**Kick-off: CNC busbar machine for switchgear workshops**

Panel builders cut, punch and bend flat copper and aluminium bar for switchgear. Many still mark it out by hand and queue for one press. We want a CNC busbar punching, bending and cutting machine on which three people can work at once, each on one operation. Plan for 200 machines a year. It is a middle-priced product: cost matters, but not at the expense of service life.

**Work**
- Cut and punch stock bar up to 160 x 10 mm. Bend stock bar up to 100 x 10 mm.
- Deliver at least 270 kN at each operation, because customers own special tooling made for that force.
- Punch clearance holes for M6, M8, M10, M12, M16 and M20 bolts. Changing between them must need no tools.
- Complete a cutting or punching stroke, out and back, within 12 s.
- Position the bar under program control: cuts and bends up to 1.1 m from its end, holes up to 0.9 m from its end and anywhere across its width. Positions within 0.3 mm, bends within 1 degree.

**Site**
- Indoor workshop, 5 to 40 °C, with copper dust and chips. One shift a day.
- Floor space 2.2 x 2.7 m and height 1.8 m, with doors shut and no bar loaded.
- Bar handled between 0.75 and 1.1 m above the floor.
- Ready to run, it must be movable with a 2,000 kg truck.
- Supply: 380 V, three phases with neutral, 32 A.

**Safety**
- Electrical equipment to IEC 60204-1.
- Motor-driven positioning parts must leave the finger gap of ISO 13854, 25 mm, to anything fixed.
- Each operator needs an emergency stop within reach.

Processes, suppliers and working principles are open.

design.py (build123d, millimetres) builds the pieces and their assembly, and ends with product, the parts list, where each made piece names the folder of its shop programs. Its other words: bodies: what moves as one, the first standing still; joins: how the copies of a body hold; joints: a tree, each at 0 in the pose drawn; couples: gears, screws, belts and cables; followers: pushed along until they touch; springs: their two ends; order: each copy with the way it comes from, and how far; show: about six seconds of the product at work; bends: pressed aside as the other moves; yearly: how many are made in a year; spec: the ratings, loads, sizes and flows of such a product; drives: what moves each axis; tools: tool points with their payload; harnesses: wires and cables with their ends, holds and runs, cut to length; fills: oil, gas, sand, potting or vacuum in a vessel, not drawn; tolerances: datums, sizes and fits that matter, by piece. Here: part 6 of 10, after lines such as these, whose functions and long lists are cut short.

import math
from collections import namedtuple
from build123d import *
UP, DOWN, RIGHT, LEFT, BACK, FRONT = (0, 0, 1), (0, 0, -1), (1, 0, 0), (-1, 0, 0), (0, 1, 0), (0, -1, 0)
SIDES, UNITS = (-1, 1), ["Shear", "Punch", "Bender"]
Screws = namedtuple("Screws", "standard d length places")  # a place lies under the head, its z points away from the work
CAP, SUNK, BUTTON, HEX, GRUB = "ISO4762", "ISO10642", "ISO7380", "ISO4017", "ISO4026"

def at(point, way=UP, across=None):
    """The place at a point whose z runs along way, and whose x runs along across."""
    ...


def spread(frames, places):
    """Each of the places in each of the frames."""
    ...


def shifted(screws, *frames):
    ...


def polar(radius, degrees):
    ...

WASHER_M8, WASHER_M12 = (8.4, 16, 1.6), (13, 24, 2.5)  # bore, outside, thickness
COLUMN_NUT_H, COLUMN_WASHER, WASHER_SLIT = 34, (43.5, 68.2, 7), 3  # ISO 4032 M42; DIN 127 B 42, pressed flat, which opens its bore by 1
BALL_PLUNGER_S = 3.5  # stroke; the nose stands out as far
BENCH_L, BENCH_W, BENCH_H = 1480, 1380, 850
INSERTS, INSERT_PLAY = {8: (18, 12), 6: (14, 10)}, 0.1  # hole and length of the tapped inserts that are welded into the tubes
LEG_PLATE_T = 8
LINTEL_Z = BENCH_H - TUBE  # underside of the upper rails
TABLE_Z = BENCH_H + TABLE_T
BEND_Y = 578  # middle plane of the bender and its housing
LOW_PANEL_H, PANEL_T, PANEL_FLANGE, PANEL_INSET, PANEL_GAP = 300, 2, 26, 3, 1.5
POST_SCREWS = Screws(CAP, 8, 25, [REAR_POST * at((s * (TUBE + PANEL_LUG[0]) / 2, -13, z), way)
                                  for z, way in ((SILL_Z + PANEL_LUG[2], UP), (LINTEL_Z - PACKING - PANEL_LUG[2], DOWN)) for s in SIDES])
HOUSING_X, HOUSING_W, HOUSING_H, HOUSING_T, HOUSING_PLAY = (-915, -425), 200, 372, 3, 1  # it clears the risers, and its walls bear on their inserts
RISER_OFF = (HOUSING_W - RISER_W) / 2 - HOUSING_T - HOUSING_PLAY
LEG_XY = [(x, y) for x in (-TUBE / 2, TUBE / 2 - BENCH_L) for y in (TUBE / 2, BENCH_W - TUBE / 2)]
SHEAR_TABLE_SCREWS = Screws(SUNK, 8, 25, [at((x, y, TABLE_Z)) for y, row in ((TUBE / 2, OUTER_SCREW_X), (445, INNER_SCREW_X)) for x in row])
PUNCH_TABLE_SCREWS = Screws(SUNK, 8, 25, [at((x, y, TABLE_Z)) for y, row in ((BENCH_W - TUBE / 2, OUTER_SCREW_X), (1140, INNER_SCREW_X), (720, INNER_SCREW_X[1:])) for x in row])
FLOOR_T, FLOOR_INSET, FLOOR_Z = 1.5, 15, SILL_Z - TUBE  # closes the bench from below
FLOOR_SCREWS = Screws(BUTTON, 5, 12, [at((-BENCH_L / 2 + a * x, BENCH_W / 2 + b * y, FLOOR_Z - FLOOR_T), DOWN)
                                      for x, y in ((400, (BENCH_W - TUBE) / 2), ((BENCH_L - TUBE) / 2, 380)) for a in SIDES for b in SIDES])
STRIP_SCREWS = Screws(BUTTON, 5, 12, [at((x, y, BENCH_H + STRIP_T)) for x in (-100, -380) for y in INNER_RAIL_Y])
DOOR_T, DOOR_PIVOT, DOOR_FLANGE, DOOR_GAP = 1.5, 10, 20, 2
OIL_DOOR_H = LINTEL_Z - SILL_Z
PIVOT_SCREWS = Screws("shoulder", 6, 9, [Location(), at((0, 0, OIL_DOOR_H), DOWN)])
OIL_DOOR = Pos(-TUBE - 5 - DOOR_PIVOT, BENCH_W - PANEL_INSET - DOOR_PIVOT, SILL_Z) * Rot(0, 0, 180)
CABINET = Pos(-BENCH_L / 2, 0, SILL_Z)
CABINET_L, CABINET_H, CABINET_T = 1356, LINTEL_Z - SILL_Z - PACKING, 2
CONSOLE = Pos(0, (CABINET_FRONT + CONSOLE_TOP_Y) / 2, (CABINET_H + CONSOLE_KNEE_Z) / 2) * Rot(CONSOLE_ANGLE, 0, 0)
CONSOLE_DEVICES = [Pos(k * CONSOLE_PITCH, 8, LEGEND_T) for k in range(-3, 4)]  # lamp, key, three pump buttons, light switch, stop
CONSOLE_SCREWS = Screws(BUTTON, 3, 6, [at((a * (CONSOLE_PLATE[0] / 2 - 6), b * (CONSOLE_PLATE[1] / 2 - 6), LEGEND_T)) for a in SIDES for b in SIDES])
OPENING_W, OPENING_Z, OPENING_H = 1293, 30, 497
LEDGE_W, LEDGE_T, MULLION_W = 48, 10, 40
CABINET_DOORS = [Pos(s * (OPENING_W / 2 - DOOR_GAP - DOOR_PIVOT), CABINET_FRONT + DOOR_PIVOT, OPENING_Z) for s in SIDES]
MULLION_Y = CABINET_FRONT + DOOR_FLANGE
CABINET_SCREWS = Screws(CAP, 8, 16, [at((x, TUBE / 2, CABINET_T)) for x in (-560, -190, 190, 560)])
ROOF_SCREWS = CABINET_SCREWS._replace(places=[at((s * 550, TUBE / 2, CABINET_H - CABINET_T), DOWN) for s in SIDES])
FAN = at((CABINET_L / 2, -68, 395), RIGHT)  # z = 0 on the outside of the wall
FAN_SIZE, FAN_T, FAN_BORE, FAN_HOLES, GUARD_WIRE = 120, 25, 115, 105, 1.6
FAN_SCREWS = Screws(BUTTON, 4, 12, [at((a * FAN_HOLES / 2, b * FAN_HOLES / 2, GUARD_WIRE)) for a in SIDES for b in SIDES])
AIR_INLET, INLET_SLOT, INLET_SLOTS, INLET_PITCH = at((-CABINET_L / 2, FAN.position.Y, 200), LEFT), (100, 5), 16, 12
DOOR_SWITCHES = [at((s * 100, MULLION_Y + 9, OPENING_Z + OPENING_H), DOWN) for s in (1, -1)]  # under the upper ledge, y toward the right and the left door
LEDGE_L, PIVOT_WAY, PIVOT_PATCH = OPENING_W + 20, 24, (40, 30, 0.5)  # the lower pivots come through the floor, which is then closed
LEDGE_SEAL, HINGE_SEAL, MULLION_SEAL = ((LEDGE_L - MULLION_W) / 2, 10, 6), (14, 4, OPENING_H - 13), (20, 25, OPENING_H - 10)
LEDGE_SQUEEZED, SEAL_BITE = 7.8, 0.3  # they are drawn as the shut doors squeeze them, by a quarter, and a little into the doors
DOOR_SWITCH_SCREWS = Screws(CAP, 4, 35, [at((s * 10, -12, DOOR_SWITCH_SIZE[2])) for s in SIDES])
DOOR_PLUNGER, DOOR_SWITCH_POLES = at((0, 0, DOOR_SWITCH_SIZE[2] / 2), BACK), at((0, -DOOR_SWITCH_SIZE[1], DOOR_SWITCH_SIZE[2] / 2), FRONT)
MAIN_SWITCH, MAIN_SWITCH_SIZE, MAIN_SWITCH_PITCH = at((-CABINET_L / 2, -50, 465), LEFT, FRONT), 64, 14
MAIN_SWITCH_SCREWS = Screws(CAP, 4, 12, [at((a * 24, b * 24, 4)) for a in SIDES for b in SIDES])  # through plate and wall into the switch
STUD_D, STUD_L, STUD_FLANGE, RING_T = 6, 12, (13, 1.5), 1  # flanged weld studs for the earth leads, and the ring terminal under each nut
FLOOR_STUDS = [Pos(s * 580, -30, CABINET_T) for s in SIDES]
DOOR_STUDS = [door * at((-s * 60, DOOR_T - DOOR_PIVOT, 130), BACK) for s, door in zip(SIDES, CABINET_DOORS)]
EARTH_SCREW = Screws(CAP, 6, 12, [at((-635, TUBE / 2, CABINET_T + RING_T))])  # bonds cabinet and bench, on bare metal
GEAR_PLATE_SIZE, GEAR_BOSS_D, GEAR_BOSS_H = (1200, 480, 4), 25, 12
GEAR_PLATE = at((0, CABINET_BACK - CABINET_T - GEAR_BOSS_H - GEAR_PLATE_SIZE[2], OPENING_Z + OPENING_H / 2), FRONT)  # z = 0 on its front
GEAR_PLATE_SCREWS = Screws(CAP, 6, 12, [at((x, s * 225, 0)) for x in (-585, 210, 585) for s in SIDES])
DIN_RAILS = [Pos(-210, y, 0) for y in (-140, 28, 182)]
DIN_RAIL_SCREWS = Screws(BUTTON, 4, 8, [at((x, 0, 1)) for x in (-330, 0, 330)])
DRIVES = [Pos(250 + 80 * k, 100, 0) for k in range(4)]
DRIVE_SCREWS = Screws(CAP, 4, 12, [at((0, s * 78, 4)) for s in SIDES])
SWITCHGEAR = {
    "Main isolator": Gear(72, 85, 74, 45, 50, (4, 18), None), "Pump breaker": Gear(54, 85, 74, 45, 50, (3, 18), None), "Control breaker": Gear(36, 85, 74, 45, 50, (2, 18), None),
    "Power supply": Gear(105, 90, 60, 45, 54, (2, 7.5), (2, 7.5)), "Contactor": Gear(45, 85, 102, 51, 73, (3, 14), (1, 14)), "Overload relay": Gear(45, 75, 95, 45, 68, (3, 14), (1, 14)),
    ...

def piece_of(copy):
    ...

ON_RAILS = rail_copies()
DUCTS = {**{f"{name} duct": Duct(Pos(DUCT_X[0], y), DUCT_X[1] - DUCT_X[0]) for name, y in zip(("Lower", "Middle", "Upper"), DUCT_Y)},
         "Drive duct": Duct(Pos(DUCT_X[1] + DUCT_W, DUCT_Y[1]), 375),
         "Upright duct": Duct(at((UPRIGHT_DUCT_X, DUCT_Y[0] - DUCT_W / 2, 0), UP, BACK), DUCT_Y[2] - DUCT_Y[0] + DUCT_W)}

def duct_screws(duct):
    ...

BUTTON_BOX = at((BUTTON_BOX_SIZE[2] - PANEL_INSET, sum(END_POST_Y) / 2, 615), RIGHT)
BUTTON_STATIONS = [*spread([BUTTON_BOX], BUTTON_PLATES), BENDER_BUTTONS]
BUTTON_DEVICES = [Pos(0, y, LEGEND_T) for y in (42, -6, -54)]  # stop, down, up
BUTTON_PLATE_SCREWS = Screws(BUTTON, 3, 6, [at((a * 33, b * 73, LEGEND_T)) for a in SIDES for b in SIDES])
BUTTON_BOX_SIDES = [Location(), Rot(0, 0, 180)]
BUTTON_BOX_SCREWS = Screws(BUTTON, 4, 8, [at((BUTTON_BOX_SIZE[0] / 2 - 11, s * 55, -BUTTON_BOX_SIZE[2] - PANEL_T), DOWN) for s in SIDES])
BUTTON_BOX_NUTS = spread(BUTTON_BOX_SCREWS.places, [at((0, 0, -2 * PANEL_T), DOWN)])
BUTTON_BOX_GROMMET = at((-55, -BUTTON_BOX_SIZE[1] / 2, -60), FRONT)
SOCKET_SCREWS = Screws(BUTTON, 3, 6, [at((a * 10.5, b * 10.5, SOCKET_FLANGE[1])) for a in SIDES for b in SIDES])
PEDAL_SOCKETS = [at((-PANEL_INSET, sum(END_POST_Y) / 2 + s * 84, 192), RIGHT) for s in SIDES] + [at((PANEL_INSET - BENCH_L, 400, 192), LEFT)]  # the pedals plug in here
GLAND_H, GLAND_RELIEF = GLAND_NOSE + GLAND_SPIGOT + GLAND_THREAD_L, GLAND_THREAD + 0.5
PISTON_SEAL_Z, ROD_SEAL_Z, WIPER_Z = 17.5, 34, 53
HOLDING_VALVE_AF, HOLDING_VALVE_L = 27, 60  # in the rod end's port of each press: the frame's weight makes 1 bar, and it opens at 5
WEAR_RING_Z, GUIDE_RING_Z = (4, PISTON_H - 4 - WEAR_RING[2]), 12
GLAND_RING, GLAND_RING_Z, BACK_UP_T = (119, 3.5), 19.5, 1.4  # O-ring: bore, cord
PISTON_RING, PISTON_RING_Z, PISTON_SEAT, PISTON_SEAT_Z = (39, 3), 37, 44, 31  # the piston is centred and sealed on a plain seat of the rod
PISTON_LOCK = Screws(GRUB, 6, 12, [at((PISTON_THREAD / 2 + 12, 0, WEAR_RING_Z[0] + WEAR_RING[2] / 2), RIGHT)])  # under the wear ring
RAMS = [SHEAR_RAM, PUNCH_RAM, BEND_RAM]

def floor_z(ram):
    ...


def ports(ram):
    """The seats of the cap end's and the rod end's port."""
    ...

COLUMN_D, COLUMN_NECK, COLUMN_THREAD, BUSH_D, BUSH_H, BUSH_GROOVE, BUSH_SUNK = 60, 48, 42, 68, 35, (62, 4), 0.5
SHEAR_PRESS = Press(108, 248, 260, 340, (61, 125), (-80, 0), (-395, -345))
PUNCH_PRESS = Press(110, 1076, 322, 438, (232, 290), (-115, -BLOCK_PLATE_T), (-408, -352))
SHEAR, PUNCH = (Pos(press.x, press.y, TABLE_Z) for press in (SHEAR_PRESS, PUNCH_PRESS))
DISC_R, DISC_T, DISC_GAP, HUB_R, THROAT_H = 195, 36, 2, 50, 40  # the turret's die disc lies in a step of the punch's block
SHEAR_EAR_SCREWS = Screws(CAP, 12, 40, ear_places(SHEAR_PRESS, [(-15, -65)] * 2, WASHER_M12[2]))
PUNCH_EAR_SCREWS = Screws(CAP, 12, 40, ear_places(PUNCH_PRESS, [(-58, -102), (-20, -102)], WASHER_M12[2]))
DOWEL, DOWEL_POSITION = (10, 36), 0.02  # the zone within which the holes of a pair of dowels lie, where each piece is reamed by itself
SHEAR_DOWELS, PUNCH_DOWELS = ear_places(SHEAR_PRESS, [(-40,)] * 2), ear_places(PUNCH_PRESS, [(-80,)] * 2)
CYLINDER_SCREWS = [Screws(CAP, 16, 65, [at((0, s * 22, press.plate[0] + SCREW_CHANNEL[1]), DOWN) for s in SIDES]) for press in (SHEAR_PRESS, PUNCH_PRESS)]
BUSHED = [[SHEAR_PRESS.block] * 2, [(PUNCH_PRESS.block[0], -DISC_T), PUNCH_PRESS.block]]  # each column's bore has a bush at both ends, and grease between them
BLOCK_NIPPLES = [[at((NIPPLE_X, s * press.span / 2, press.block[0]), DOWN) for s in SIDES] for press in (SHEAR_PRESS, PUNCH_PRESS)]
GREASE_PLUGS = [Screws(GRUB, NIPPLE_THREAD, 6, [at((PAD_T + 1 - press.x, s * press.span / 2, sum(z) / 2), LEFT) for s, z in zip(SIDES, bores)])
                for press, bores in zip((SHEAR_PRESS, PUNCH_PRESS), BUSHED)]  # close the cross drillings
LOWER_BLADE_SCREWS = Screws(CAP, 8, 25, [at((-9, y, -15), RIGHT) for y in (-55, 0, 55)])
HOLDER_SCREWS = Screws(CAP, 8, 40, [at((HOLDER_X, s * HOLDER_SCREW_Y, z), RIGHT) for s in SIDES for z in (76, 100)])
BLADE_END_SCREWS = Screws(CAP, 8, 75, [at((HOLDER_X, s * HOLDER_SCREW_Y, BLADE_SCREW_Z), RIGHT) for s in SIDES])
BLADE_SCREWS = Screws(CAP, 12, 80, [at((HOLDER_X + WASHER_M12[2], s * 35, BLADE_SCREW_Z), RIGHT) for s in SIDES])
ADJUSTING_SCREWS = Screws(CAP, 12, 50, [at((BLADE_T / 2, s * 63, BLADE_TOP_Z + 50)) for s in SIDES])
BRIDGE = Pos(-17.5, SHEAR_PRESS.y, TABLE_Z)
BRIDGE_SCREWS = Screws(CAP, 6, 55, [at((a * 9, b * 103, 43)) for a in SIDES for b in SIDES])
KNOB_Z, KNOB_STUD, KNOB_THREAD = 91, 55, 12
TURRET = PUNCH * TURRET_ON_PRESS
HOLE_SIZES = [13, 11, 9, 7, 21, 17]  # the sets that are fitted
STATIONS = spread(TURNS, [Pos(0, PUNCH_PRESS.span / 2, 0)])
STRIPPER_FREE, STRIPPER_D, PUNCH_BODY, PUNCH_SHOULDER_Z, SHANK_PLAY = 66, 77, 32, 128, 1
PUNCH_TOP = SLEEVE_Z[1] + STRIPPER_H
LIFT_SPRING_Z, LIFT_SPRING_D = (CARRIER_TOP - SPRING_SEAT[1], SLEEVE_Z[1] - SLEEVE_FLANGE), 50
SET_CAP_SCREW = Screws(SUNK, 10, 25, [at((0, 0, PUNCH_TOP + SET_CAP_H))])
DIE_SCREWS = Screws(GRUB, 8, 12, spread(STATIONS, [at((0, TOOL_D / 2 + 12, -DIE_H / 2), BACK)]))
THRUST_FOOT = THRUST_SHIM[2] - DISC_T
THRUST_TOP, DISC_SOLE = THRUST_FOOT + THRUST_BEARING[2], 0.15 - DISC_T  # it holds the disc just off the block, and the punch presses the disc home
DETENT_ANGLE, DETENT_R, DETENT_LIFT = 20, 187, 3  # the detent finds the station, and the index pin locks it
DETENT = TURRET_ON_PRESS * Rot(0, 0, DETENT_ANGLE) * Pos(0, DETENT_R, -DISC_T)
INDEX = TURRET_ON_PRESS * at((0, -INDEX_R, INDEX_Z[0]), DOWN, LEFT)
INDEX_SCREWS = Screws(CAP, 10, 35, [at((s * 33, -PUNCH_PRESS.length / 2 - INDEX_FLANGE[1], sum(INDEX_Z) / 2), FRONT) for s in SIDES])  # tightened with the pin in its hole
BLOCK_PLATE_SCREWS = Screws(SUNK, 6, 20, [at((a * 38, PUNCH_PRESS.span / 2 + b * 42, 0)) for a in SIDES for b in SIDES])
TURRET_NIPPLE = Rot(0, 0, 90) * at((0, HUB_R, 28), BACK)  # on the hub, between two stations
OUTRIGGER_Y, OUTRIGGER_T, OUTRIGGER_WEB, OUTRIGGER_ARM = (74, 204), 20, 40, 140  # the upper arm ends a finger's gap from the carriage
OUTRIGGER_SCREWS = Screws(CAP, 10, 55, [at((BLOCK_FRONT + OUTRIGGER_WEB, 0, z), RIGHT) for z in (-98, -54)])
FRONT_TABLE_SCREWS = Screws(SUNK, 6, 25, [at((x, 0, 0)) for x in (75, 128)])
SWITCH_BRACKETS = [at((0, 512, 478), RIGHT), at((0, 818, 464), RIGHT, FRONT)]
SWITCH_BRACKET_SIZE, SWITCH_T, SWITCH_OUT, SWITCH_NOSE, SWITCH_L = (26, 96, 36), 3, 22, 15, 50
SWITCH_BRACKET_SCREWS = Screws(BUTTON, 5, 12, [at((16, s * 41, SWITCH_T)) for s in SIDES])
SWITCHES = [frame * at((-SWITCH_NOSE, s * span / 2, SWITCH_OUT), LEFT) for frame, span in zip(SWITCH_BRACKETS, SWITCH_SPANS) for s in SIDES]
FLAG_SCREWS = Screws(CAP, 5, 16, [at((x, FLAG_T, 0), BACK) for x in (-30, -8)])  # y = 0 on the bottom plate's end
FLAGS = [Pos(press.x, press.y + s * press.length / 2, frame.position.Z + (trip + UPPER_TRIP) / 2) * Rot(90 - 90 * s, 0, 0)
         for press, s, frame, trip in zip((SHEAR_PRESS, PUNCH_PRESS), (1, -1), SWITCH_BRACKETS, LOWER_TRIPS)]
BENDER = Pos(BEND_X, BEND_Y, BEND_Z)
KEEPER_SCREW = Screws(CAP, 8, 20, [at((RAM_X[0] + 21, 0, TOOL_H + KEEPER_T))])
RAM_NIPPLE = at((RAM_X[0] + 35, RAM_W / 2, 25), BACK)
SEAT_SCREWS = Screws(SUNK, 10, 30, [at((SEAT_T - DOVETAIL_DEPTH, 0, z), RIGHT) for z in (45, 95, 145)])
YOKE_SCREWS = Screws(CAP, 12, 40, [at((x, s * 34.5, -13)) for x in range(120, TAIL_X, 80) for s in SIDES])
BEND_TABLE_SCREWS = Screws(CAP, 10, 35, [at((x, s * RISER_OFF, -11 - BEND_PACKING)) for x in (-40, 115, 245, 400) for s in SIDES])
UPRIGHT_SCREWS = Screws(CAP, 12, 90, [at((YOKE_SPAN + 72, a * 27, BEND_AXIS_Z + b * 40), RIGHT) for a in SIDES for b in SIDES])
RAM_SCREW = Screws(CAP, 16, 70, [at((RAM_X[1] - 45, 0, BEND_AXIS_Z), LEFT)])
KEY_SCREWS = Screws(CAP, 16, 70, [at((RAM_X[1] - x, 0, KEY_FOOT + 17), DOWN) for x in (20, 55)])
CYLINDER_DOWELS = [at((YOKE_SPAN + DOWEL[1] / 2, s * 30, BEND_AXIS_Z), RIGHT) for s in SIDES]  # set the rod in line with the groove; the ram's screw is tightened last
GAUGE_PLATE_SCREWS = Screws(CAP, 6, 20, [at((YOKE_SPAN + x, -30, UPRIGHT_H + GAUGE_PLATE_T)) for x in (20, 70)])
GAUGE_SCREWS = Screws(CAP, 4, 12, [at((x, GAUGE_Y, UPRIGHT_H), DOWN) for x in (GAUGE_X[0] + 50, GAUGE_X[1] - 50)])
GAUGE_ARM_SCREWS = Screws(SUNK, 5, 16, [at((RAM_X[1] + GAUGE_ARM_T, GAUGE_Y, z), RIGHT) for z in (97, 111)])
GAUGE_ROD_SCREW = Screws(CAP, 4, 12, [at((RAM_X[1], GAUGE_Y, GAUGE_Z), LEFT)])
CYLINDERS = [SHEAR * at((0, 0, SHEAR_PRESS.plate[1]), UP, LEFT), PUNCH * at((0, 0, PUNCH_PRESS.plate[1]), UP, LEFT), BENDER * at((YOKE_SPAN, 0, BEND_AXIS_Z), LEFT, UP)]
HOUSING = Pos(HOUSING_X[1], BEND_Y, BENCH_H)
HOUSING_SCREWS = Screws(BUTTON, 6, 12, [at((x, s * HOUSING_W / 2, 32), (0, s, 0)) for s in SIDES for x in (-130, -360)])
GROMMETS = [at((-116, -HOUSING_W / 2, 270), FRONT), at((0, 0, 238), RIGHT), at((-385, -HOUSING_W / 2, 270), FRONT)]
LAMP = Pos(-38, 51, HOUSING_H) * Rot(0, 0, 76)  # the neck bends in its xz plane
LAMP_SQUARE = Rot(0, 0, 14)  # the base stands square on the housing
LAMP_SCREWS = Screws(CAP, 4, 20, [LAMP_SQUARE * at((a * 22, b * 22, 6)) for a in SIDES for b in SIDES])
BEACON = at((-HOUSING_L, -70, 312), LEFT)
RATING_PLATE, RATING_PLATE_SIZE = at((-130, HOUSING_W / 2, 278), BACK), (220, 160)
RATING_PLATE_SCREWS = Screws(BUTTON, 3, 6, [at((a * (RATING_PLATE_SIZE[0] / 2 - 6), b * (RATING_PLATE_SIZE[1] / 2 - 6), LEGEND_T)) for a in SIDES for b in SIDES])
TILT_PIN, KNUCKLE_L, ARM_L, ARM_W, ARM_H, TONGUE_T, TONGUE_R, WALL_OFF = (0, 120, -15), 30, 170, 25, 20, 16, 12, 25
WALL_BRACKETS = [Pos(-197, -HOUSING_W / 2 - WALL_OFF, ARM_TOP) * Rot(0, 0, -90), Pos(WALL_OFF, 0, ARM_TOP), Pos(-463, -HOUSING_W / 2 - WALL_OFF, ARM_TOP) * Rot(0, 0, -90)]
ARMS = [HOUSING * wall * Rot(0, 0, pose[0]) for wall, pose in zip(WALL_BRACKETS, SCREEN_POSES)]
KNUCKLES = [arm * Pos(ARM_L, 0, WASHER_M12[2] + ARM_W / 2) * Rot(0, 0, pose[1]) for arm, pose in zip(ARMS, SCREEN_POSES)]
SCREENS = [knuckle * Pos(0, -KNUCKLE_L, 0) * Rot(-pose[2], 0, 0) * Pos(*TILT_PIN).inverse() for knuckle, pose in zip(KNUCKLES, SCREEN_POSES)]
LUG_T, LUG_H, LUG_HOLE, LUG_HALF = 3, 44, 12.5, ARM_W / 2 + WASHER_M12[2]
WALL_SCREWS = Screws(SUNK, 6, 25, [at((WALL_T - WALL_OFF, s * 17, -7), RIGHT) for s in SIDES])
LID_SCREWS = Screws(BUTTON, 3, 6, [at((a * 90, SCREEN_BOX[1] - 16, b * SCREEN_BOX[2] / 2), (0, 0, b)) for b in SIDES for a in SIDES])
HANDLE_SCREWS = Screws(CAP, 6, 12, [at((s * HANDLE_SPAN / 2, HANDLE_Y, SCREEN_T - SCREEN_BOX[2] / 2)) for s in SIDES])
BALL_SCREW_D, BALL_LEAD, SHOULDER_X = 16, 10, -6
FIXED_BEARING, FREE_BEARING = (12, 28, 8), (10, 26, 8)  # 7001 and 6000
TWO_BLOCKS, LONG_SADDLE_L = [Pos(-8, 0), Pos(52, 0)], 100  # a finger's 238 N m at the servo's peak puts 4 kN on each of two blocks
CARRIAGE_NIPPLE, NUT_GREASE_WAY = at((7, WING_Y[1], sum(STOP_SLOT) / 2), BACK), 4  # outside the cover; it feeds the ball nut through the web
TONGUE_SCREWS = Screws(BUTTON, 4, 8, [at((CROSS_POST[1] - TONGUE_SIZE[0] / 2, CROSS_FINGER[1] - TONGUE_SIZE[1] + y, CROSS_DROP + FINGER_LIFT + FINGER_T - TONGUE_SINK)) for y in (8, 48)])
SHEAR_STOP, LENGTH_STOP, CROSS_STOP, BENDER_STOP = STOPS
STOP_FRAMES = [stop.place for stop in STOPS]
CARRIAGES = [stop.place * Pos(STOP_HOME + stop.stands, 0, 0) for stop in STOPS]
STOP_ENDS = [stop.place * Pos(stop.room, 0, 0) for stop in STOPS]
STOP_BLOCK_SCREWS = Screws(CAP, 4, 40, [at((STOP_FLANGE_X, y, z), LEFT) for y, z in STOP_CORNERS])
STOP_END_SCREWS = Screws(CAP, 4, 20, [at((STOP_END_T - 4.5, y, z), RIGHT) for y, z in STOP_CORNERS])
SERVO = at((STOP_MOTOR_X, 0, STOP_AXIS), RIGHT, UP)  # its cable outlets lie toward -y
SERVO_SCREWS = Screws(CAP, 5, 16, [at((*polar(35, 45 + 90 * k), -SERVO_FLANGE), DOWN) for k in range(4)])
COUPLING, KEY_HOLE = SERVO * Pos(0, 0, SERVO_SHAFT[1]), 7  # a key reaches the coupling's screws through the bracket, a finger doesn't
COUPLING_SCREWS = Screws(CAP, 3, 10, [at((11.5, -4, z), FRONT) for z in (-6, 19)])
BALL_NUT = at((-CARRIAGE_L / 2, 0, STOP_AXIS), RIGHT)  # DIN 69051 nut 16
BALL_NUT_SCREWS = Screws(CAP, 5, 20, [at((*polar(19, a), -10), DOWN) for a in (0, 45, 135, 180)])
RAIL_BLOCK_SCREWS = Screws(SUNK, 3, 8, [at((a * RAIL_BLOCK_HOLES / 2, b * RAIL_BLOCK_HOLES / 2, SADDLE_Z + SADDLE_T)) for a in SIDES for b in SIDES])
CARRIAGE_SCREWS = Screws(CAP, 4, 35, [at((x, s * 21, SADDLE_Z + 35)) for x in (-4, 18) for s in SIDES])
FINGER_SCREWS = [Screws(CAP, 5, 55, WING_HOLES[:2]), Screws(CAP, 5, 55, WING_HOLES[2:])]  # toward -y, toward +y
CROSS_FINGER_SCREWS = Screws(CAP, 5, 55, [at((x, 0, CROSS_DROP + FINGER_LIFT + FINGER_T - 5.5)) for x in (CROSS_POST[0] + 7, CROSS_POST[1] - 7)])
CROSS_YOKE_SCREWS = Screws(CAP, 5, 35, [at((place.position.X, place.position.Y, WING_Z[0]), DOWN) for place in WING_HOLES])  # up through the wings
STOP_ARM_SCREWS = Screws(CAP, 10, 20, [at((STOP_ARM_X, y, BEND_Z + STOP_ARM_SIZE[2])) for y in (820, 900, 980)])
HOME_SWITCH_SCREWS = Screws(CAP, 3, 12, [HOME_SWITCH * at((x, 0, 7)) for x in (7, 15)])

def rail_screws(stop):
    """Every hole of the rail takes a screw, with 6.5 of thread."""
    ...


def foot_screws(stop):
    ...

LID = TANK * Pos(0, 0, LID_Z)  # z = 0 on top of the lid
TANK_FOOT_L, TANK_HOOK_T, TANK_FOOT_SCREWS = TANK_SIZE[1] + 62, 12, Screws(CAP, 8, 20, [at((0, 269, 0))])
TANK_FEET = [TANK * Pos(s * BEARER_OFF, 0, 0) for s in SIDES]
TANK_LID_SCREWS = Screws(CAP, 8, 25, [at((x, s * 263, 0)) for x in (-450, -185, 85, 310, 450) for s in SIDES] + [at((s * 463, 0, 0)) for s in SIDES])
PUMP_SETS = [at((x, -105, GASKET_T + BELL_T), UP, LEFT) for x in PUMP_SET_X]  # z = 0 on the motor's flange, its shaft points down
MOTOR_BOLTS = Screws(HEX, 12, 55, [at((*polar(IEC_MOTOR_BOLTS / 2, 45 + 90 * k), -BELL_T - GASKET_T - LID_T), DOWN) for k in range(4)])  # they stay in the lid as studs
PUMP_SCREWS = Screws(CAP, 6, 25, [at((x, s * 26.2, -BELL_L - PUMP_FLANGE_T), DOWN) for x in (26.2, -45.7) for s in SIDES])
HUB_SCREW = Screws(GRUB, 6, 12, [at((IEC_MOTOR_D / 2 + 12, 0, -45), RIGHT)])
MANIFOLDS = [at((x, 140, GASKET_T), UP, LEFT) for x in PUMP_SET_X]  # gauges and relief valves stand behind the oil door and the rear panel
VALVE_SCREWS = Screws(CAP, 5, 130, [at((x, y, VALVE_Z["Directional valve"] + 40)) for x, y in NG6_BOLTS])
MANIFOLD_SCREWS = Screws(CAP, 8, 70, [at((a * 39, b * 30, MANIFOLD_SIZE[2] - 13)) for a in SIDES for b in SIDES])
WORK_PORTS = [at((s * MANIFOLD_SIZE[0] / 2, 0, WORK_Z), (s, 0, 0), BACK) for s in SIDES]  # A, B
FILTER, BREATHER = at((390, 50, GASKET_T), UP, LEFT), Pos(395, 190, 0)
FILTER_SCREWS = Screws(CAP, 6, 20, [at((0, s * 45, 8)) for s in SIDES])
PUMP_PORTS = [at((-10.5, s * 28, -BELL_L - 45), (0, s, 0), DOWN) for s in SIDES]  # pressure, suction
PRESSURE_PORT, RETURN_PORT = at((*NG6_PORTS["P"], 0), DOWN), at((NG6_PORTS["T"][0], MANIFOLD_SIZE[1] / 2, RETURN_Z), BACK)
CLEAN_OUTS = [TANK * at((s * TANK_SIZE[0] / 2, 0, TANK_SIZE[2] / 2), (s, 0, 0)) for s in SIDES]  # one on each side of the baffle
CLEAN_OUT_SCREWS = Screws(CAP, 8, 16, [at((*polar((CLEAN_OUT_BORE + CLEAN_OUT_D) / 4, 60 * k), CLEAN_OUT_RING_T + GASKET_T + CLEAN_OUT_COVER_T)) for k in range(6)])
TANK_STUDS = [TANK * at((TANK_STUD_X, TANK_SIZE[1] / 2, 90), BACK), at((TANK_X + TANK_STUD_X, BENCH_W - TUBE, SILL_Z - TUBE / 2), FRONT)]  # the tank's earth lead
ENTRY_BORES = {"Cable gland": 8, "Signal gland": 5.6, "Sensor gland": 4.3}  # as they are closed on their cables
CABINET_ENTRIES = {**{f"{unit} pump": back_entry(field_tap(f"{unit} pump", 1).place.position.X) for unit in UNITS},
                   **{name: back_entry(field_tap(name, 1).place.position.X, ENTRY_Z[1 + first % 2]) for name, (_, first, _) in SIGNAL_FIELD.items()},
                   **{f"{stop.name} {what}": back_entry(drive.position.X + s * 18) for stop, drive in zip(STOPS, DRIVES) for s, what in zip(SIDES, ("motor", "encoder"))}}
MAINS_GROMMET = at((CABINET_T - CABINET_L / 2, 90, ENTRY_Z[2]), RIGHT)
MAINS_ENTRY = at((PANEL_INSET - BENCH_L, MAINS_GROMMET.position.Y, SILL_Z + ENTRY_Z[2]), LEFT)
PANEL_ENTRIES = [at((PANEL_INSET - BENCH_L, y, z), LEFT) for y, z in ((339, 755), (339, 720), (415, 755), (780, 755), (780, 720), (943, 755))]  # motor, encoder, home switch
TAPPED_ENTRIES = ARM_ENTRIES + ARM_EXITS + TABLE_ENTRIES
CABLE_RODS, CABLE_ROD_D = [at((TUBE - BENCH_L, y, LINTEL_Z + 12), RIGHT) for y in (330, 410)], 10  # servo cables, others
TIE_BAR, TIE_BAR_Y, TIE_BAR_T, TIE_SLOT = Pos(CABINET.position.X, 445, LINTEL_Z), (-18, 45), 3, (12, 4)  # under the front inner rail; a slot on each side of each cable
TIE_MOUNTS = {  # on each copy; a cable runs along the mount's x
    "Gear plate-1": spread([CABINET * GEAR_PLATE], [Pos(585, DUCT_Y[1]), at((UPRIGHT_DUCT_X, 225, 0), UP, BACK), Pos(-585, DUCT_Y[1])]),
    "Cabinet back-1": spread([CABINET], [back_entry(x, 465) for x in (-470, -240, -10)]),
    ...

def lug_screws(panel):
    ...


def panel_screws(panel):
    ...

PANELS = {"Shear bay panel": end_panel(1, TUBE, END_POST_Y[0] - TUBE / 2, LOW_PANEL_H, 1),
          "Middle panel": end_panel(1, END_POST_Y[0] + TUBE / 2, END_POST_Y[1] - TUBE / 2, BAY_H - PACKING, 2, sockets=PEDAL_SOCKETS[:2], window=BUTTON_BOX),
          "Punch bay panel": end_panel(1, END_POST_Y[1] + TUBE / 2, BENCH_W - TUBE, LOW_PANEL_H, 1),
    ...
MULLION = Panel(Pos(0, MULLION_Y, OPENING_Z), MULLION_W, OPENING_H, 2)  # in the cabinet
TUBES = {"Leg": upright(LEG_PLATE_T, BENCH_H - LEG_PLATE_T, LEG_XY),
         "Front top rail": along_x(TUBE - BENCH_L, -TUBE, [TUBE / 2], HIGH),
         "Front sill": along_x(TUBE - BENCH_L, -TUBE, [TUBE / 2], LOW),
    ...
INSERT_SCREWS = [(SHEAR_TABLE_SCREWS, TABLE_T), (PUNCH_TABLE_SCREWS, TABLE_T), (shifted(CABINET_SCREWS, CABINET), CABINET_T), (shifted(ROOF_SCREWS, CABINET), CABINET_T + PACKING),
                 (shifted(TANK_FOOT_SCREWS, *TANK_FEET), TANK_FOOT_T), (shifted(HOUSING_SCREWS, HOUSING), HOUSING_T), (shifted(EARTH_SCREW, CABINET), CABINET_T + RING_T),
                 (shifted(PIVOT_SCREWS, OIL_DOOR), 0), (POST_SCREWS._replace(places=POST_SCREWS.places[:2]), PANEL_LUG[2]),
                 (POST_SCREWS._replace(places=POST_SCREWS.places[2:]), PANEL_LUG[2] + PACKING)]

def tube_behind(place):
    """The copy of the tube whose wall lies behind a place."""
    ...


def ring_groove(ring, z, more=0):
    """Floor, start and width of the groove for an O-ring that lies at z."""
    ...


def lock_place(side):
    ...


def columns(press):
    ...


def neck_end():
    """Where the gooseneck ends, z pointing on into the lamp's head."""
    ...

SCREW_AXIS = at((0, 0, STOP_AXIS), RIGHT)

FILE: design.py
# ================================================================ where the copies stand
DOORS = [*spread([CABINET], CABINET_DOORS), OIL_DOOR]
PACKED_SCREWS = [shifted(ROOF_SCREWS, CABINET), shifted(panel_screws(PANELS["Middle panel"]), PANELS["Middle panel"].place), POST_SCREWS]  # front, right end, rear
LOCKS = [DOORS[1] * lock_place(-1), DOORS[2] * lock_place(1)]
DEVICES = spread([CABINET * CONSOLE], CONSOLE_DEVICES) + spread(BUTTON_STATIONS, BUTTON_DEVICES)
PUSH_BUTTONS, STOP_BUTTONS = [DEVICES[k] for k in (2, 3, 4, 8, 9, 11, 12, 14, 15)], [DEVICES[k] for k in (6, 7, 10, 13)]
BLOCK_KINDS = ["Lamp block", *["Stop contact block" if place in STOP_BUTTONS else "Contact block" for place in DEVICES[1:]]]
ENTRIES = spread([CABINET], CABINET_ENTRIES.values()) + PANEL_ENTRIES + TAPPED_ENTRIES
ENTRY_KINDS = [*["Sensor gland" if name.endswith(("home", "pin")) else "Signal gland" if name.endswith(("valve", "pedal", "lamp", "buttons", "Transducer")) else "Cable gland" for name in CABINET_ENTRIES],
               *["Cable gland", "Cable gland", "Sensor gland"] * 5]
EARTH_STUDS = spread([CABINET], FLOOR_STUDS + DOOR_STUDS) + TANK_STUDS
PISTONS = [place * Pos(0, 0, floor_z(ram)) for place, ram in zip(CYLINDERS, RAMS)]
GLANDS = [place * Pos(0, 0, ram.length - GLAND_H) for place, ram in zip(CYLINDERS, RAMS)]
CYLINDER_PORTS = [place * port for place, ram in zip(CYLINDERS, RAMS) for port in ports(ram)]
PRESSES = [(SHEAR, SHEAR_PRESS), (PUNCH, PUNCH_PRESS)]
ADJUSTING_SEATS = [SHEAR * Pos(place.position.X, place.position.Y, SHEAR_PRESS.beam[1]) for place in ADJUSTING_SCREWS.places]
COLUMN_SEATS = [place * column * at((0, 0, z), way) for place, press in PRESSES for column in columns(press) for z, way in ((press.beam[1], UP), (press.plate[0], DOWN))]
BUSHES = [[place * column * at((0, 0, z), UP, (-s, 0, 0)) for s, column, (foot, top) in zip(SIDES, columns(press), bores) for z in (top - BUSH_SUNK - BUSH_H, foot + BUSH_SUNK)]
          for (place, press), bores in zip(PRESSES, BUSHED)]  # y toward the middle; the turret's post takes the punch's first place
SETS = spread([TURRET], STATIONS)
OUTRIGGERS = [PUNCH * Pos(0, y) for y in OUTRIGGER_Y]
RAIL_BLOCKS = [spread([carriage], TWO_BLOCKS) for carriage in CARRIAGES]
SCREW_AXES = spread(STOP_FRAMES, [SCREW_AXIS])
FIXED_BEARINGS = spread(SCREW_AXES, [at((0, 0, SHOULDER_X - k * FIXED_BEARING[2]), DOWN) for k in range(2)])
FREE_BEARINGS = spread(STOP_ENDS, [SCREW_AXIS * Pos(0, 0, 2)])
PUMPS, VALVE_STACKS = spread([LID], PUMP_SETS), spread([LID], MANIFOLDS)
MOTORS = spread(PUMPS, [Rot(0, 180, 0)])
COUPLINGS = spread(STOP_FRAMES, [COUPLING])
BENDER_ELBOWS = [at(port.position, UP, way) for port, way in zip(CYLINDER_PORTS[4:], ((*polar(1, 40), 0), (*polar(1, 25), 0)))]
MANIFOLD_ELBOWS, RETURNS = spread(VALVE_STACKS, WORK_PORTS), spread(VALVE_STACKS, [RETURN_PORT])


def gathered(*groups):
    return groups[0]._replace(places=[place for group in groups for place in group.places])


# The screws of presses, bender, stops, pump sets and gear plate go in with thread lock. Those of the legend plates carry nothing, and hold by four turns in the sheet
FASTENERS = {
    "Shear table screw": SHEAR_TABLE_SCREWS,
    "Punch table screw": PUNCH_TABLE_SCREWS,
    "Strip screw": STRIP_SCREWS,
    "Panel screw": gathered(*[shifted(panel_screws(panel), panel.place) for panel in PANELS.values()]),
    "Service panel screw": gathered(*[shifted(lug_screws(panel), panel.place) for panel in PANELS.values() if not panel.rows]),
    "Floor sheet screw": FLOOR_SCREWS,
    "Rear post screw": POST_SCREWS,
    "Button box screw": shifted(BUTTON_BOX_SCREWS, *spread([BUTTON_BOX], BUTTON_BOX_SIDES)),
    "Button plate screw": shifted(BUTTON_PLATE_SCREWS, *BUTTON_STATIONS),
    "Cabinet floor screw": shifted(CABINET_SCREWS, CABINET),
    "Cabinet roof screw": shifted(ROOF_SCREWS, CABINET),
    "Console screw": shifted(CONSOLE_SCREWS, CABINET * CONSOLE),
    "Mullion screw": shifted(panel_screws(MULLION), CABINET * MULLION.place),
    "Fan screw": shifted(FAN_SCREWS, CABINET * FAN),
    "Gear plate screw": shifted(GEAR_PLATE_SCREWS, CABINET * GEAR_PLATE),
    "Mounting rail screw": shifted(DIN_RAIL_SCREWS, *spread([CABINET * GEAR_PLATE], DIN_RAILS)),
    "Drive screw": shifted(DRIVE_SCREWS, *spread([CABINET * GEAR_PLATE], DRIVES)),
    "Duct screw": gathered(*[shifted(duct_screws(duct), CABINET * GEAR_PLATE * duct.place) for duct in DUCTS.values()]),
    "Socket screw": shifted(SOCKET_SCREWS, *PEDAL_SOCKETS),
    "Main switch screw": shifted(MAIN_SWITCH_SCREWS, CABINET * MAIN_SWITCH),
    "Earth screw": shifted(EARTH_SCREW, CABINET),
    "Door switch screw": shifted(DOOR_SWITCH_SCREWS, *spread([CABINET], DOOR_SWITCHES)),
    "Ear screw": gathered(shifted(SHEAR_EAR_SCREWS, SHEAR), shifted(PUNCH_EAR_SCREWS, PUNCH)),
    "Cylinder screw": gathered(shifted(CYLINDER_SCREWS[0], SHEAR), shifted(CYLINDER_SCREWS[1], PUNCH)),
    "Piston lock screw": shifted(PISTON_LOCK, *PISTONS),
    "Grease plug": gathered(shifted(GREASE_PLUGS[0], SHEAR), shifted(GREASE_PLUGS[1], PUNCH)),
    "Lower blade screw": shifted(LOWER_BLADE_SCREWS, SHEAR),
    "Holder screw": shifted(HOLDER_SCREWS, SHEAR),
    "Blade end screw": shifted(BLADE_END_SCREWS, SHEAR),
    "Blade screw": shifted(BLADE_SCREWS, SHEAR),
    "Adjusting screw": shifted(ADJUSTING_SCREWS, SHEAR),
    "Bridge screw": shifted(BRIDGE_SCREWS, BRIDGE),
    "Punch cap screw": shifted(SET_CAP_SCREW, *SETS),
    "Die screw": shifted(DIE_SCREWS, TURRET),
    "Index bracket screw": shifted(INDEX_SCREWS, PUNCH),
    "Block plate screw": shifted(BLOCK_PLATE_SCREWS, PUNCH),
    "Outrigger screw": shifted(OUTRIGGER_SCREWS, *OUTRIGGERS),
    "Front table screw": shifted(FRONT_TABLE_SCREWS, *OUTRIGGERS),
    "Switch bracket screw": shifted(SWITCH_BRACKET_SCREWS, *SWITCH_BRACKETS),
    "Flag screw": shifted(FLAG_SCREWS, *FLAGS),
    "Seat screw": shifted(SEAT_SCREWS, BENDER),
    "Bender frame screw": shifted(YOKE_SCREWS, BENDER),
    "Bending table screw": shifted(BEND_TABLE_SCREWS, BENDER),
    "Upright screw": shifted(UPRIGHT_SCREWS, BENDER),
    "Ram screw": shifted(RAM_SCREW, BENDER),
    "Die keeper screw": shifted(KEEPER_SCREW, BENDER),
    "Key screw": shifted(KEY_SCREWS, BENDER),
    "Transducer plate screw": shifted(GAUGE_PLATE_SCREWS, BENDER),
    "Transducer screw": shifted(GAUGE_SCREWS, BENDER),
    "Transducer arm screw": shifted(GAUGE_ARM_SCREWS, BENDER),
    "Transducer rod screw": shifted(GAUGE_ROD_SCREW, BENDER),
    "Housing screw": shifted(HOUSING_SCREWS, HOUSING),
    "Lamp screw": shifted(LAMP_SCREWS, HOUSING * LAMP),
    "Rating plate screw": shifted(RATING_PLATE_SCREWS, HOUSING * RATING_PLATE),
    "Wall bracket screw": shifted(WALL_SCREWS, *spread([HOUSING], WALL_BRACKETS)),
    "Swing bolt": Screws(CAP, 12, 60, spread(ARMS, [Pos(0, 0, WASHER_M12[2] + TONGUE_T)])),
    "Turn bolt": Screws(CAP, 12, 65, spread(KNUCKLES, [Pos(0, 0, ARM_W / 2)])),
    "Tilt bolt": Screws(CAP, 12, 55, spread(SCREENS, [Pos(*TILT_PIN) * at((LUG_HALF + LUG_T, 0, 0), RIGHT)])),
    "Screen lid screw": shifted(LID_SCREWS, *SCREENS),
    "Handle screw": shifted(HANDLE_SCREWS, *SCREENS),
    "Long stop screw": shifted(foot_screws(SHEAR_STOP), *STOP_FRAMES[::3]),
    "Middle stop screw": shifted(foot_screws(LENGTH_STOP), LENGTH_STOP.place),
    "Short stop screw": shifted(foot_screws(CROSS_STOP), CROSS_STOP.place),
    "Long rail screw": shifted(rail_screws(SHEAR_STOP), *STOP_FRAMES[::3]),
    "Middle rail screw": shifted(rail_screws(LENGTH_STOP), LENGTH_STOP.place),
    "Short rail screw": shifted(rail_screws(CROSS_STOP), CROSS_STOP.place),
    "Saddle screw": shifted(RAIL_BLOCK_SCREWS, *sum(RAIL_BLOCKS, [])),
    "Home switch screw": shifted(HOME_SWITCH_SCREWS, *STOP_FRAMES),

    "Carriage screw": shifted(CARRIAGE_SCREWS, *CARRIAGES),
    "Nut flange screw": shifted(BALL_NUT_SCREWS, *spread(CARRIAGES, [BALL_NUT])),
    "Bearing block screw": shifted(STOP_BLOCK_SCREWS, *STOP_FRAMES),
    "End plate screw": shifted(STOP_END_SCREWS, *STOP_ENDS),
    "Coupling screw": shifted(COUPLING_SCREWS, *COUPLINGS),
    "Servo screw": shifted(SERVO_SCREWS, *spread(STOP_FRAMES, [SERVO])),
    "Stop plate screw": gathered(shifted(FINGER_SCREWS[0], CARRIAGES[0]), shifted(FINGER_SCREWS[1], CARRIAGES[1])),
    "Cross plate screw": shifted(CROSS_FINGER_SCREWS, CARRIAGES[2]),
    "Cross yoke screw": shifted(CROSS_YOKE_SCREWS, CARRIAGES[2]),
    "Tongue screw": shifted(TONGUE_SCREWS, CARRIAGES[2]),
    "Tall post screw": shifted(FINGER_SCREWS[0]._replace(length=95), CARRIAGES[3]),
    "Stop arm screw": STOP_ARM_SCREWS,
    "Tank foot screw": shifted(TANK_FOOT_SCREWS, *TANK_FEET),
    "Tank lid screw": shifted(TANK_LID_SCREWS, LID),
    "Motor bolt": shifted(MOTOR_BOLTS, *PUMPS),
    "Motor hub screw": shifted(HUB_SCREW, *PUMPS),
    "Pump screw": shifted(PUMP_SCREWS, *PUMPS),
    "Manifold screw": shifted(MANIFOLD_SCREWS, *VALVE_STACKS),
    "Valve screw": shifted(VALVE_SCREWS, *VALVE_STACKS),
    "Filter screw": shifted(FILTER_SCREWS, LID * FILTER),
    "Clean-out screw": shifted(CLEAN_OUT_SCREWS, *CLEAN_OUTS),
}
PLACES = {
    **{name: tube.places for name, tube in TUBES.items()},
    **{name: [panel.place] for name, panel in PANELS.items()},
    **{name: [CABINET * GEAR_PLATE * place for copy, (_, place) in ON_RAILS.items() if piece_of(copy) == name] for name in SWITCHGEAR},
    **{name + part: [CABINET * GEAR_PLATE * duct.place] for name, duct in DUCTS.items() for part in ("", " cover")},
    **{f"{tool} {size} mm": [place] for size, place in zip(HOLE_SIZES, SETS) for tool in ("Punch", "Die")},
    **{name: screws.places for name, screws in FASTENERS.items()},
    # bench
    "Leg plate": [Pos(x, y, z) for z in (0, BENCH_H - LEG_PLATE_T) for x, y in LEG_XY],
    "Riser bar": [BENDER * Pos(0, s * RISER_OFF) for s in SIDES],
    "Riser packing": [BENDER * Pos(0, s * RISER_OFF) for s in SIDES],
    "Riser cap": [TUBES[name].places[0] for name in ("Front riser", "Rear riser")],
    "Panel lug": FASTENERS["Service panel screw"].places,
    "Post lug": POST_SCREWS.places,
    "Packing shim": [Pos(place.position.X, place.position.Y, LINTEL_Z) * Rot(0, 0, 90 * k) for k, screws in enumerate(PACKED_SCREWS) for place in screws.places[-2:]],
    **{f"Tube insert M{d}": [seat for screws, grip in INSERT_SCREWS if screws.d == d for seat in spread(screws.places, [Pos(0, 0, -grip)]) if tube_behind(seat)] for d in INSERTS},
    "Cable rod": CABLE_RODS,
    "Tie bar": [TIE_BAR],
    "Shear pad": [SHEAR],
    "Punch pad": [PUNCH],
    "Shear table": [Pos(0, 0, TABLE_Z)],
    "Punch table": [Pos(0, 0, TABLE_Z)],
    "Middle strip": [Pos(0, BEND_Y, BENCH_H)],
    "Floor sheet": [Pos(-BENCH_L / 2, BENCH_W / 2, FLOOR_Z)],
    "Button box": [BUTTON_BOX],
    "Button box side": spread([BUTTON_BOX], BUTTON_BOX_SIDES),
    "Button box nut": spread(spread([BUTTON_BOX], BUTTON_BOX_SIDES), BUTTON_BOX_NUTS),
    "Button plate": BUTTON_STATIONS,
    "Button box grommet": [BUTTON_BOX * BUTTON_BOX_GROMMET],
    "Pedal socket": PEDAL_SOCKETS,
    **{name: [place for place, kind in zip(ENTRIES, ENTRY_KINDS) if kind == name] for name in ENTRY_BORES},
    "Cable gland nut": spread(ENTRIES[:-len(TAPPED_ENTRIES)], [at((0, 0, -PANEL_T), DOWN)]),
    "Mains gland": [MAINS_ENTRY],
    "Mains gland nut": [MAINS_ENTRY * at((0, 0, -PANEL_T), DOWN)],
    # doors
    "Left door": DOORS[:1],
    "Right door": DOORS[1:2],
    "Oil door": DOORS[2:],
    "Door lip": DOORS[:1],
    "Door keeper": DOORS[2:],
    "Door pivot": spread(DOORS[:2], [at((0, 0, -LEDGE_T), DOWN), at((0, 0, OPENING_H + LEDGE_T))]),
    "Pivot screw": spread(DOORS[2:], PIVOT_SCREWS.places),
    "Door washer": [door * place for door, h in zip(DOORS, (OPENING_H, OPENING_H, OIL_DOOR_H)) for place in (Location(), at((0, 0, h), DOWN))],
    "Lock body": LOCKS,
    "Lock knob": LOCKS,
    "Lock key": LOCKS,
    "Lock cam": LOCKS,
    "Lock nut": spread(LOCKS, [Pos(0, 0, -DOOR_T - 4)]),
    # cabinet
    "Cabinet front": [CABINET],
    "Cabinet back": [CABINET],
    "Cabinet left end": [CABINET],
    "Cabinet right end": [CABINET],
    "Door ledge": [CABINET * Pos(0, 0, z) for z in (OPENING_Z, OPENING_Z + OPENING_H + LEDGE_T)],
    "Mullion": [CABINET * MULLION.place],
    "Console plate": [CABINET * CONSOLE],
    "Power lamp collar": DEVICES[:1],
    "Power lamp lens": DEVICES[:1],
    "Key switch collar": DEVICES[1:2],
    "Key switch key": DEVICES[1:2],
    "Push button collar": PUSH_BUTTONS,
    "Push button cap": PUSH_BUTTONS,
    "Light switch collar": DEVICES[5:6],
    "Light switch knob": DEVICES[5:6],
    "Emergency stop collar": STOP_BUTTONS,
    "Emergency stop button": STOP_BUTTONS,
    **{name: [place for place, kind in zip(DEVICES, BLOCK_KINDS) if kind == name] for name in BLOCK_KINDS},
    "Fan frame": [CABINET * FAN],
    "Fan rotor": [CABINET * FAN],
    "Fan guard": [CABINET * FAN],
    "Fan nut": spread(shifted(FAN_SCREWS, CABINET * FAN).places, [at((0, 0, -GUARD_WIRE - CABINET_T - 4), DOWN)]),
    "Gear plate boss": spread(shifted(GEAR_PLATE_SCREWS, CABINET * GEAR_PLATE).places, [Pos(0, 0, -GEAR_PLATE_SIZE[2] - GEAR_BOSS_H)]),
    "Gear plate": [CABINET * GEAR_PLATE],
    "Mounting rail": spread([CABINET * GEAR_PLATE], DIN_RAILS),
    "Tie mount": sum(TIE_MOUNTS.values(), []),
    "Mat holder": [CABINET * AIR_INLET],
    "Filter mat": [CABINET * AIR_INLET],
    "Door switch": spread([CABINET], DOOR_SWITCHES),
    "Door switch plunger": [CABINET * switch * DOOR_PLUNGER for switch in DOOR_SWITCHES],
    "Ledge seal": [CABINET * at((s * (MULLION_W + LEDGE_SEAL[0]) / 2, MULLION_Y + LEDGE_SQUEEZED / 2 - SEAL_BITE, z), way)
                   for z, way in ((OPENING_Z, UP), (OPENING_Z + OPENING_H, DOWN)) for s in SIDES],
    "Hinge seal": [door * Pos(s * HINGE_SEAL[0] / 2, DOOR_T - DOOR_PIVOT + HINGE_SEAL[1] / 2, (OPENING_H - HINGE_SEAL[2]) / 2) for s, door in zip(SIDES, DOORS)],
    "Mullion seal": [CABINET * MULLION.place * Pos(0, 0, (OPENING_H - MULLION_SEAL[2]) / 2)],
    "Pivot patch": spread(DOORS[:2], [at((0, PIVOT_PATCH[1] / 2 - DOOR_PIVOT, -OPENING_Z), DOWN)]),
    "Mains grommet": [CABINET * MAINS_GROMMET],
    "Main switch": [CABINET * MAIN_SWITCH],
    "Main switch plate": [CABINET * MAIN_SWITCH],
    "Main switch knob": [CABINET * MAIN_SWITCH],
    "Earth stud": EARTH_STUDS,
    "Earth nut": spread(EARTH_STUDS, [Pos(0, 0, STUD_FLANGE[1] + RING_T)]),
    "Servo drive": spread([CABINET * GEAR_PLATE], DRIVES),
    # cylinders
    "Shear barrel": CYLINDERS[:1],
    "Punch barrel": CYLINDERS[1:2],
    "Bender barrel": CYLINDERS[2:],
    "Shear cylinder base": CYLINDERS[:1],
    "Punch cylinder base": CYLINDERS[1:2],
    "Bender cylinder base": CYLINDERS[2:],
    "Shear piston rod": PISTONS[:1],
    "Punch piston rod": PISTONS[1:2],
    "Bender piston rod": PISTONS[2:],
    "Piston": PISTONS,
    "Gland": GLANDS,
    "Piston seal": spread(PISTONS, [Pos(0, 0, PISTON_SEAL_Z)]),
    "Rod seal": spread(GLANDS, [Pos(0, 0, ROD_SEAL_Z)]),
    "Rod wiper": spread(GLANDS, [Pos(0, 0, WIPER_Z)]),
    "Gland O-ring": spread(GLANDS, [Pos(0, 0, GLAND_RING_Z)]),
    "Back-up ring": spread(GLANDS, [Pos(0, 0, sum(ring_groove(GLAND_RING, GLAND_RING_Z)[1:]))]),
    "Guide ring": spread(GLANDS, [Pos(0, 0, GUIDE_RING_Z)]),
    "Wear ring": spread(PISTONS, [Pos(0, 0, z) for z in WEAR_RING_Z]),
    "Piston O-ring": spread(PISTONS, [Pos(0, 0, PISTON_RING_Z)]),
    "Holding valve": CYLINDER_PORTS[1:4:2],
    "Hose adapter": [port * Pos(0, 0, n % 2 * HOLDING_VALVE_L) for n, port in enumerate(CYLINDER_PORTS[:4])] + spread(PUMPS, PUMP_PORTS[:1]) + spread(VALVE_STACKS, [PRESSURE_PORT]),
    "Hose elbow": BENDER_ELBOWS + MANIFOLD_ELBOWS,
    # presses
    "Shear block": [SHEAR],
    "Punch block": [PUNCH],
    "Shear beam": [SHEAR],
    "Punch beam": [PUNCH],
    "Shear bottom plate": [SHEAR],
    "Punch bottom plate": [PUNCH],
    "Shear column": spread([SHEAR], columns(SHEAR_PRESS)),
    "Punch column": spread([PUNCH], columns(PUNCH_PRESS)),
    "Guide bush": BUSHES[0],
    "Punch guide bush": BUSHES[1][1:],
    "Turret post": [TURRET],
    "Column washer": COLUMN_SEATS,
    "Column nut": spread(COLUMN_SEATS, [Pos(0, 0, COLUMN_WASHER[2])]),
    "Grease nipple": [*spread([SHEAR], BLOCK_NIPPLES[0]), *spread([PUNCH], BLOCK_NIPPLES[1]), TURRET * TURRET_NIPPLE, BENDER * RAM_NIPPLE, *spread(CARRIAGES, [CARRIAGE_NIPPLE])],
    "Ear washer": spread(FASTENERS["Ear screw"].places, [Pos(0, 0, -WASHER_M12[2])]),
    "Ear dowel": spread(spread([SHEAR], SHEAR_DOWELS) + spread([PUNCH], PUNCH_DOWELS), [Pos(0, 0, -DOWEL[1])]),
    "Lower blade": [SHEAR],
    "Blade shim": [SHEAR],
    "Upper blade": [SHEAR],
    "Blade holder": [SHEAR],
    "Blade washer": spread(FASTENERS["Blade screw"].places, [Pos(0, 0, -WASHER_M12[2])]),
    "Adjusting washer": ADJUSTING_SEATS,
    "Adjusting nut": spread(ADJUSTING_SEATS, [Pos(0, 0, WASHER_M12[2])]),
    "Cushion": [SHEAR],
    "Hold-down bridge": [BRIDGE],
    "Hold-down screw": [BRIDGE * Pos(0, 0, KNOB_Z)],
    "Turret": [TURRET],
    "Guide sleeve": SETS,
    "Lift spring": spread(SETS, [Pos(0, 0, LIFT_SPRING_Z[0])]),
    "Stripper spring": spread(SETS, [Pos(0, 0, PUNCH_TOP - STRIPPER_FREE)]),
    "Punch cap": SETS,
    "Detent body": [PUNCH * DETENT * Pos(0, 0, DETENT_LIFT - BALL_PLUNGER_S)],
    "Detent ball": [PUNCH * DETENT * Pos(0, 0, DETENT_LIFT - BALL_PLUNGER_S)],
    "Thrust shim": [TURRET * Pos(0, 0, -DISC_T)],
    "Thrust bearing washer": [TURRET * Pos(0, 0, THRUST_FOOT), TURRET * at((0, 0, THRUST_TOP), DOWN)],
    "Thrust bearing balls": [TURRET * Pos(0, 0, THRUST_FOOT)],
    "Index bracket": [PUNCH],
    "Index plunger body": [PUNCH * INDEX],
    "Index plunger pin": [PUNCH * INDEX],
    "Block plate": [PUNCH],
    "Outrigger": OUTRIGGERS,
    "Front table": [PUNCH],
    "Switch bracket": SWITCH_BRACKETS,
    "Stroke switch": SWITCHES,
    "Switch nut": spread(SWITCHES, [Pos(0, 0, -SWITCH_NOSE), at((0, 0, -SWITCH_NOSE - SWITCH_T), DOWN)]),
    "Shear flag": FLAGS[:1],
    "Punch flag": FLAGS[1:],
    # bender
    "Bender frame": [BENDER],
    "Bending table": [BENDER],
    "Tool seat": [BENDER],
    "Bending nose": [BENDER],
    "Vee die": [BENDER],
    "Ram block": [BENDER],
    "Die keeper": [BENDER],
    "Ram key": [BENDER],
    "Cylinder dowel": [BENDER * place * Pos(0, 0, -DOWEL[1]) for place in CYLINDER_DOWELS],
    "Transducer plate": [BENDER],
    "Transducer arm": [BENDER],
    "Transducer body": [BENDER],
    "Transducer rod": [BENDER],
    # housing, lamps and screens
    "Bender housing": [HOUSING],
    "Housing back": [HOUSING],
    "Housing end": [HOUSING],
    "Housing front": [HOUSING],
    "Rating plate": [HOUSING * RATING_PLATE],
    "Housing grommet": spread([HOUSING], GROMMETS),
    "Warning lamp": [HOUSING * BEACON],
    "Warning lamp nut": [HOUSING * BEACON * at((0, 0, -HOUSING_T), DOWN)],
    "Work lamp base": [HOUSING * LAMP],
    "Work lamp neck": [HOUSING * LAMP],
    "Work lamp head": [HOUSING * LAMP * neck_end()],
    "Lamp backing": [HOUSING * LAMP * LAMP_SQUARE],
    "Wall backing": spread([HOUSING], WALL_BRACKETS),
    "Wall bracket": spread([HOUSING], WALL_BRACKETS),
    "Screen arm": [*ARMS[:2], ARMS[2] * at((0, 0, -ARM_H), DOWN)],
    "Knuckle": KNUCKLES,
    "Swing washer": spread(ARMS, [Location(), at((0, 0, -ARM_H), DOWN)]),
    "Turn washer": spread(ARMS, [Pos(ARM_L, 0), at((ARM_L, 0, -ARM_H), DOWN)]),
    "Tilt washer": spread(SCREENS, [Pos(*TILT_PIN) * at((s * ARM_W / 2, 0, 0), (s, 0, 0)) for s in SIDES]),
    "Swing nut": spread(ARMS, [at((0, 0, -ARM_H - WASHER_M12[2]), DOWN)]),
    "Turn nut": spread(ARMS, [at((ARM_L, 0, -ARM_H - WASHER_M12[2]), DOWN)]),
    "Tilt nut": spread(SCREENS, [Pos(*TILT_PIN) * at((-LUG_HALF - LUG_T, 0, 0), LEFT)]),
    "Screen box": SCREENS,
    "Screen floor": SCREENS,
    "Screen front": SCREENS,
    "Screen lid": SCREENS,
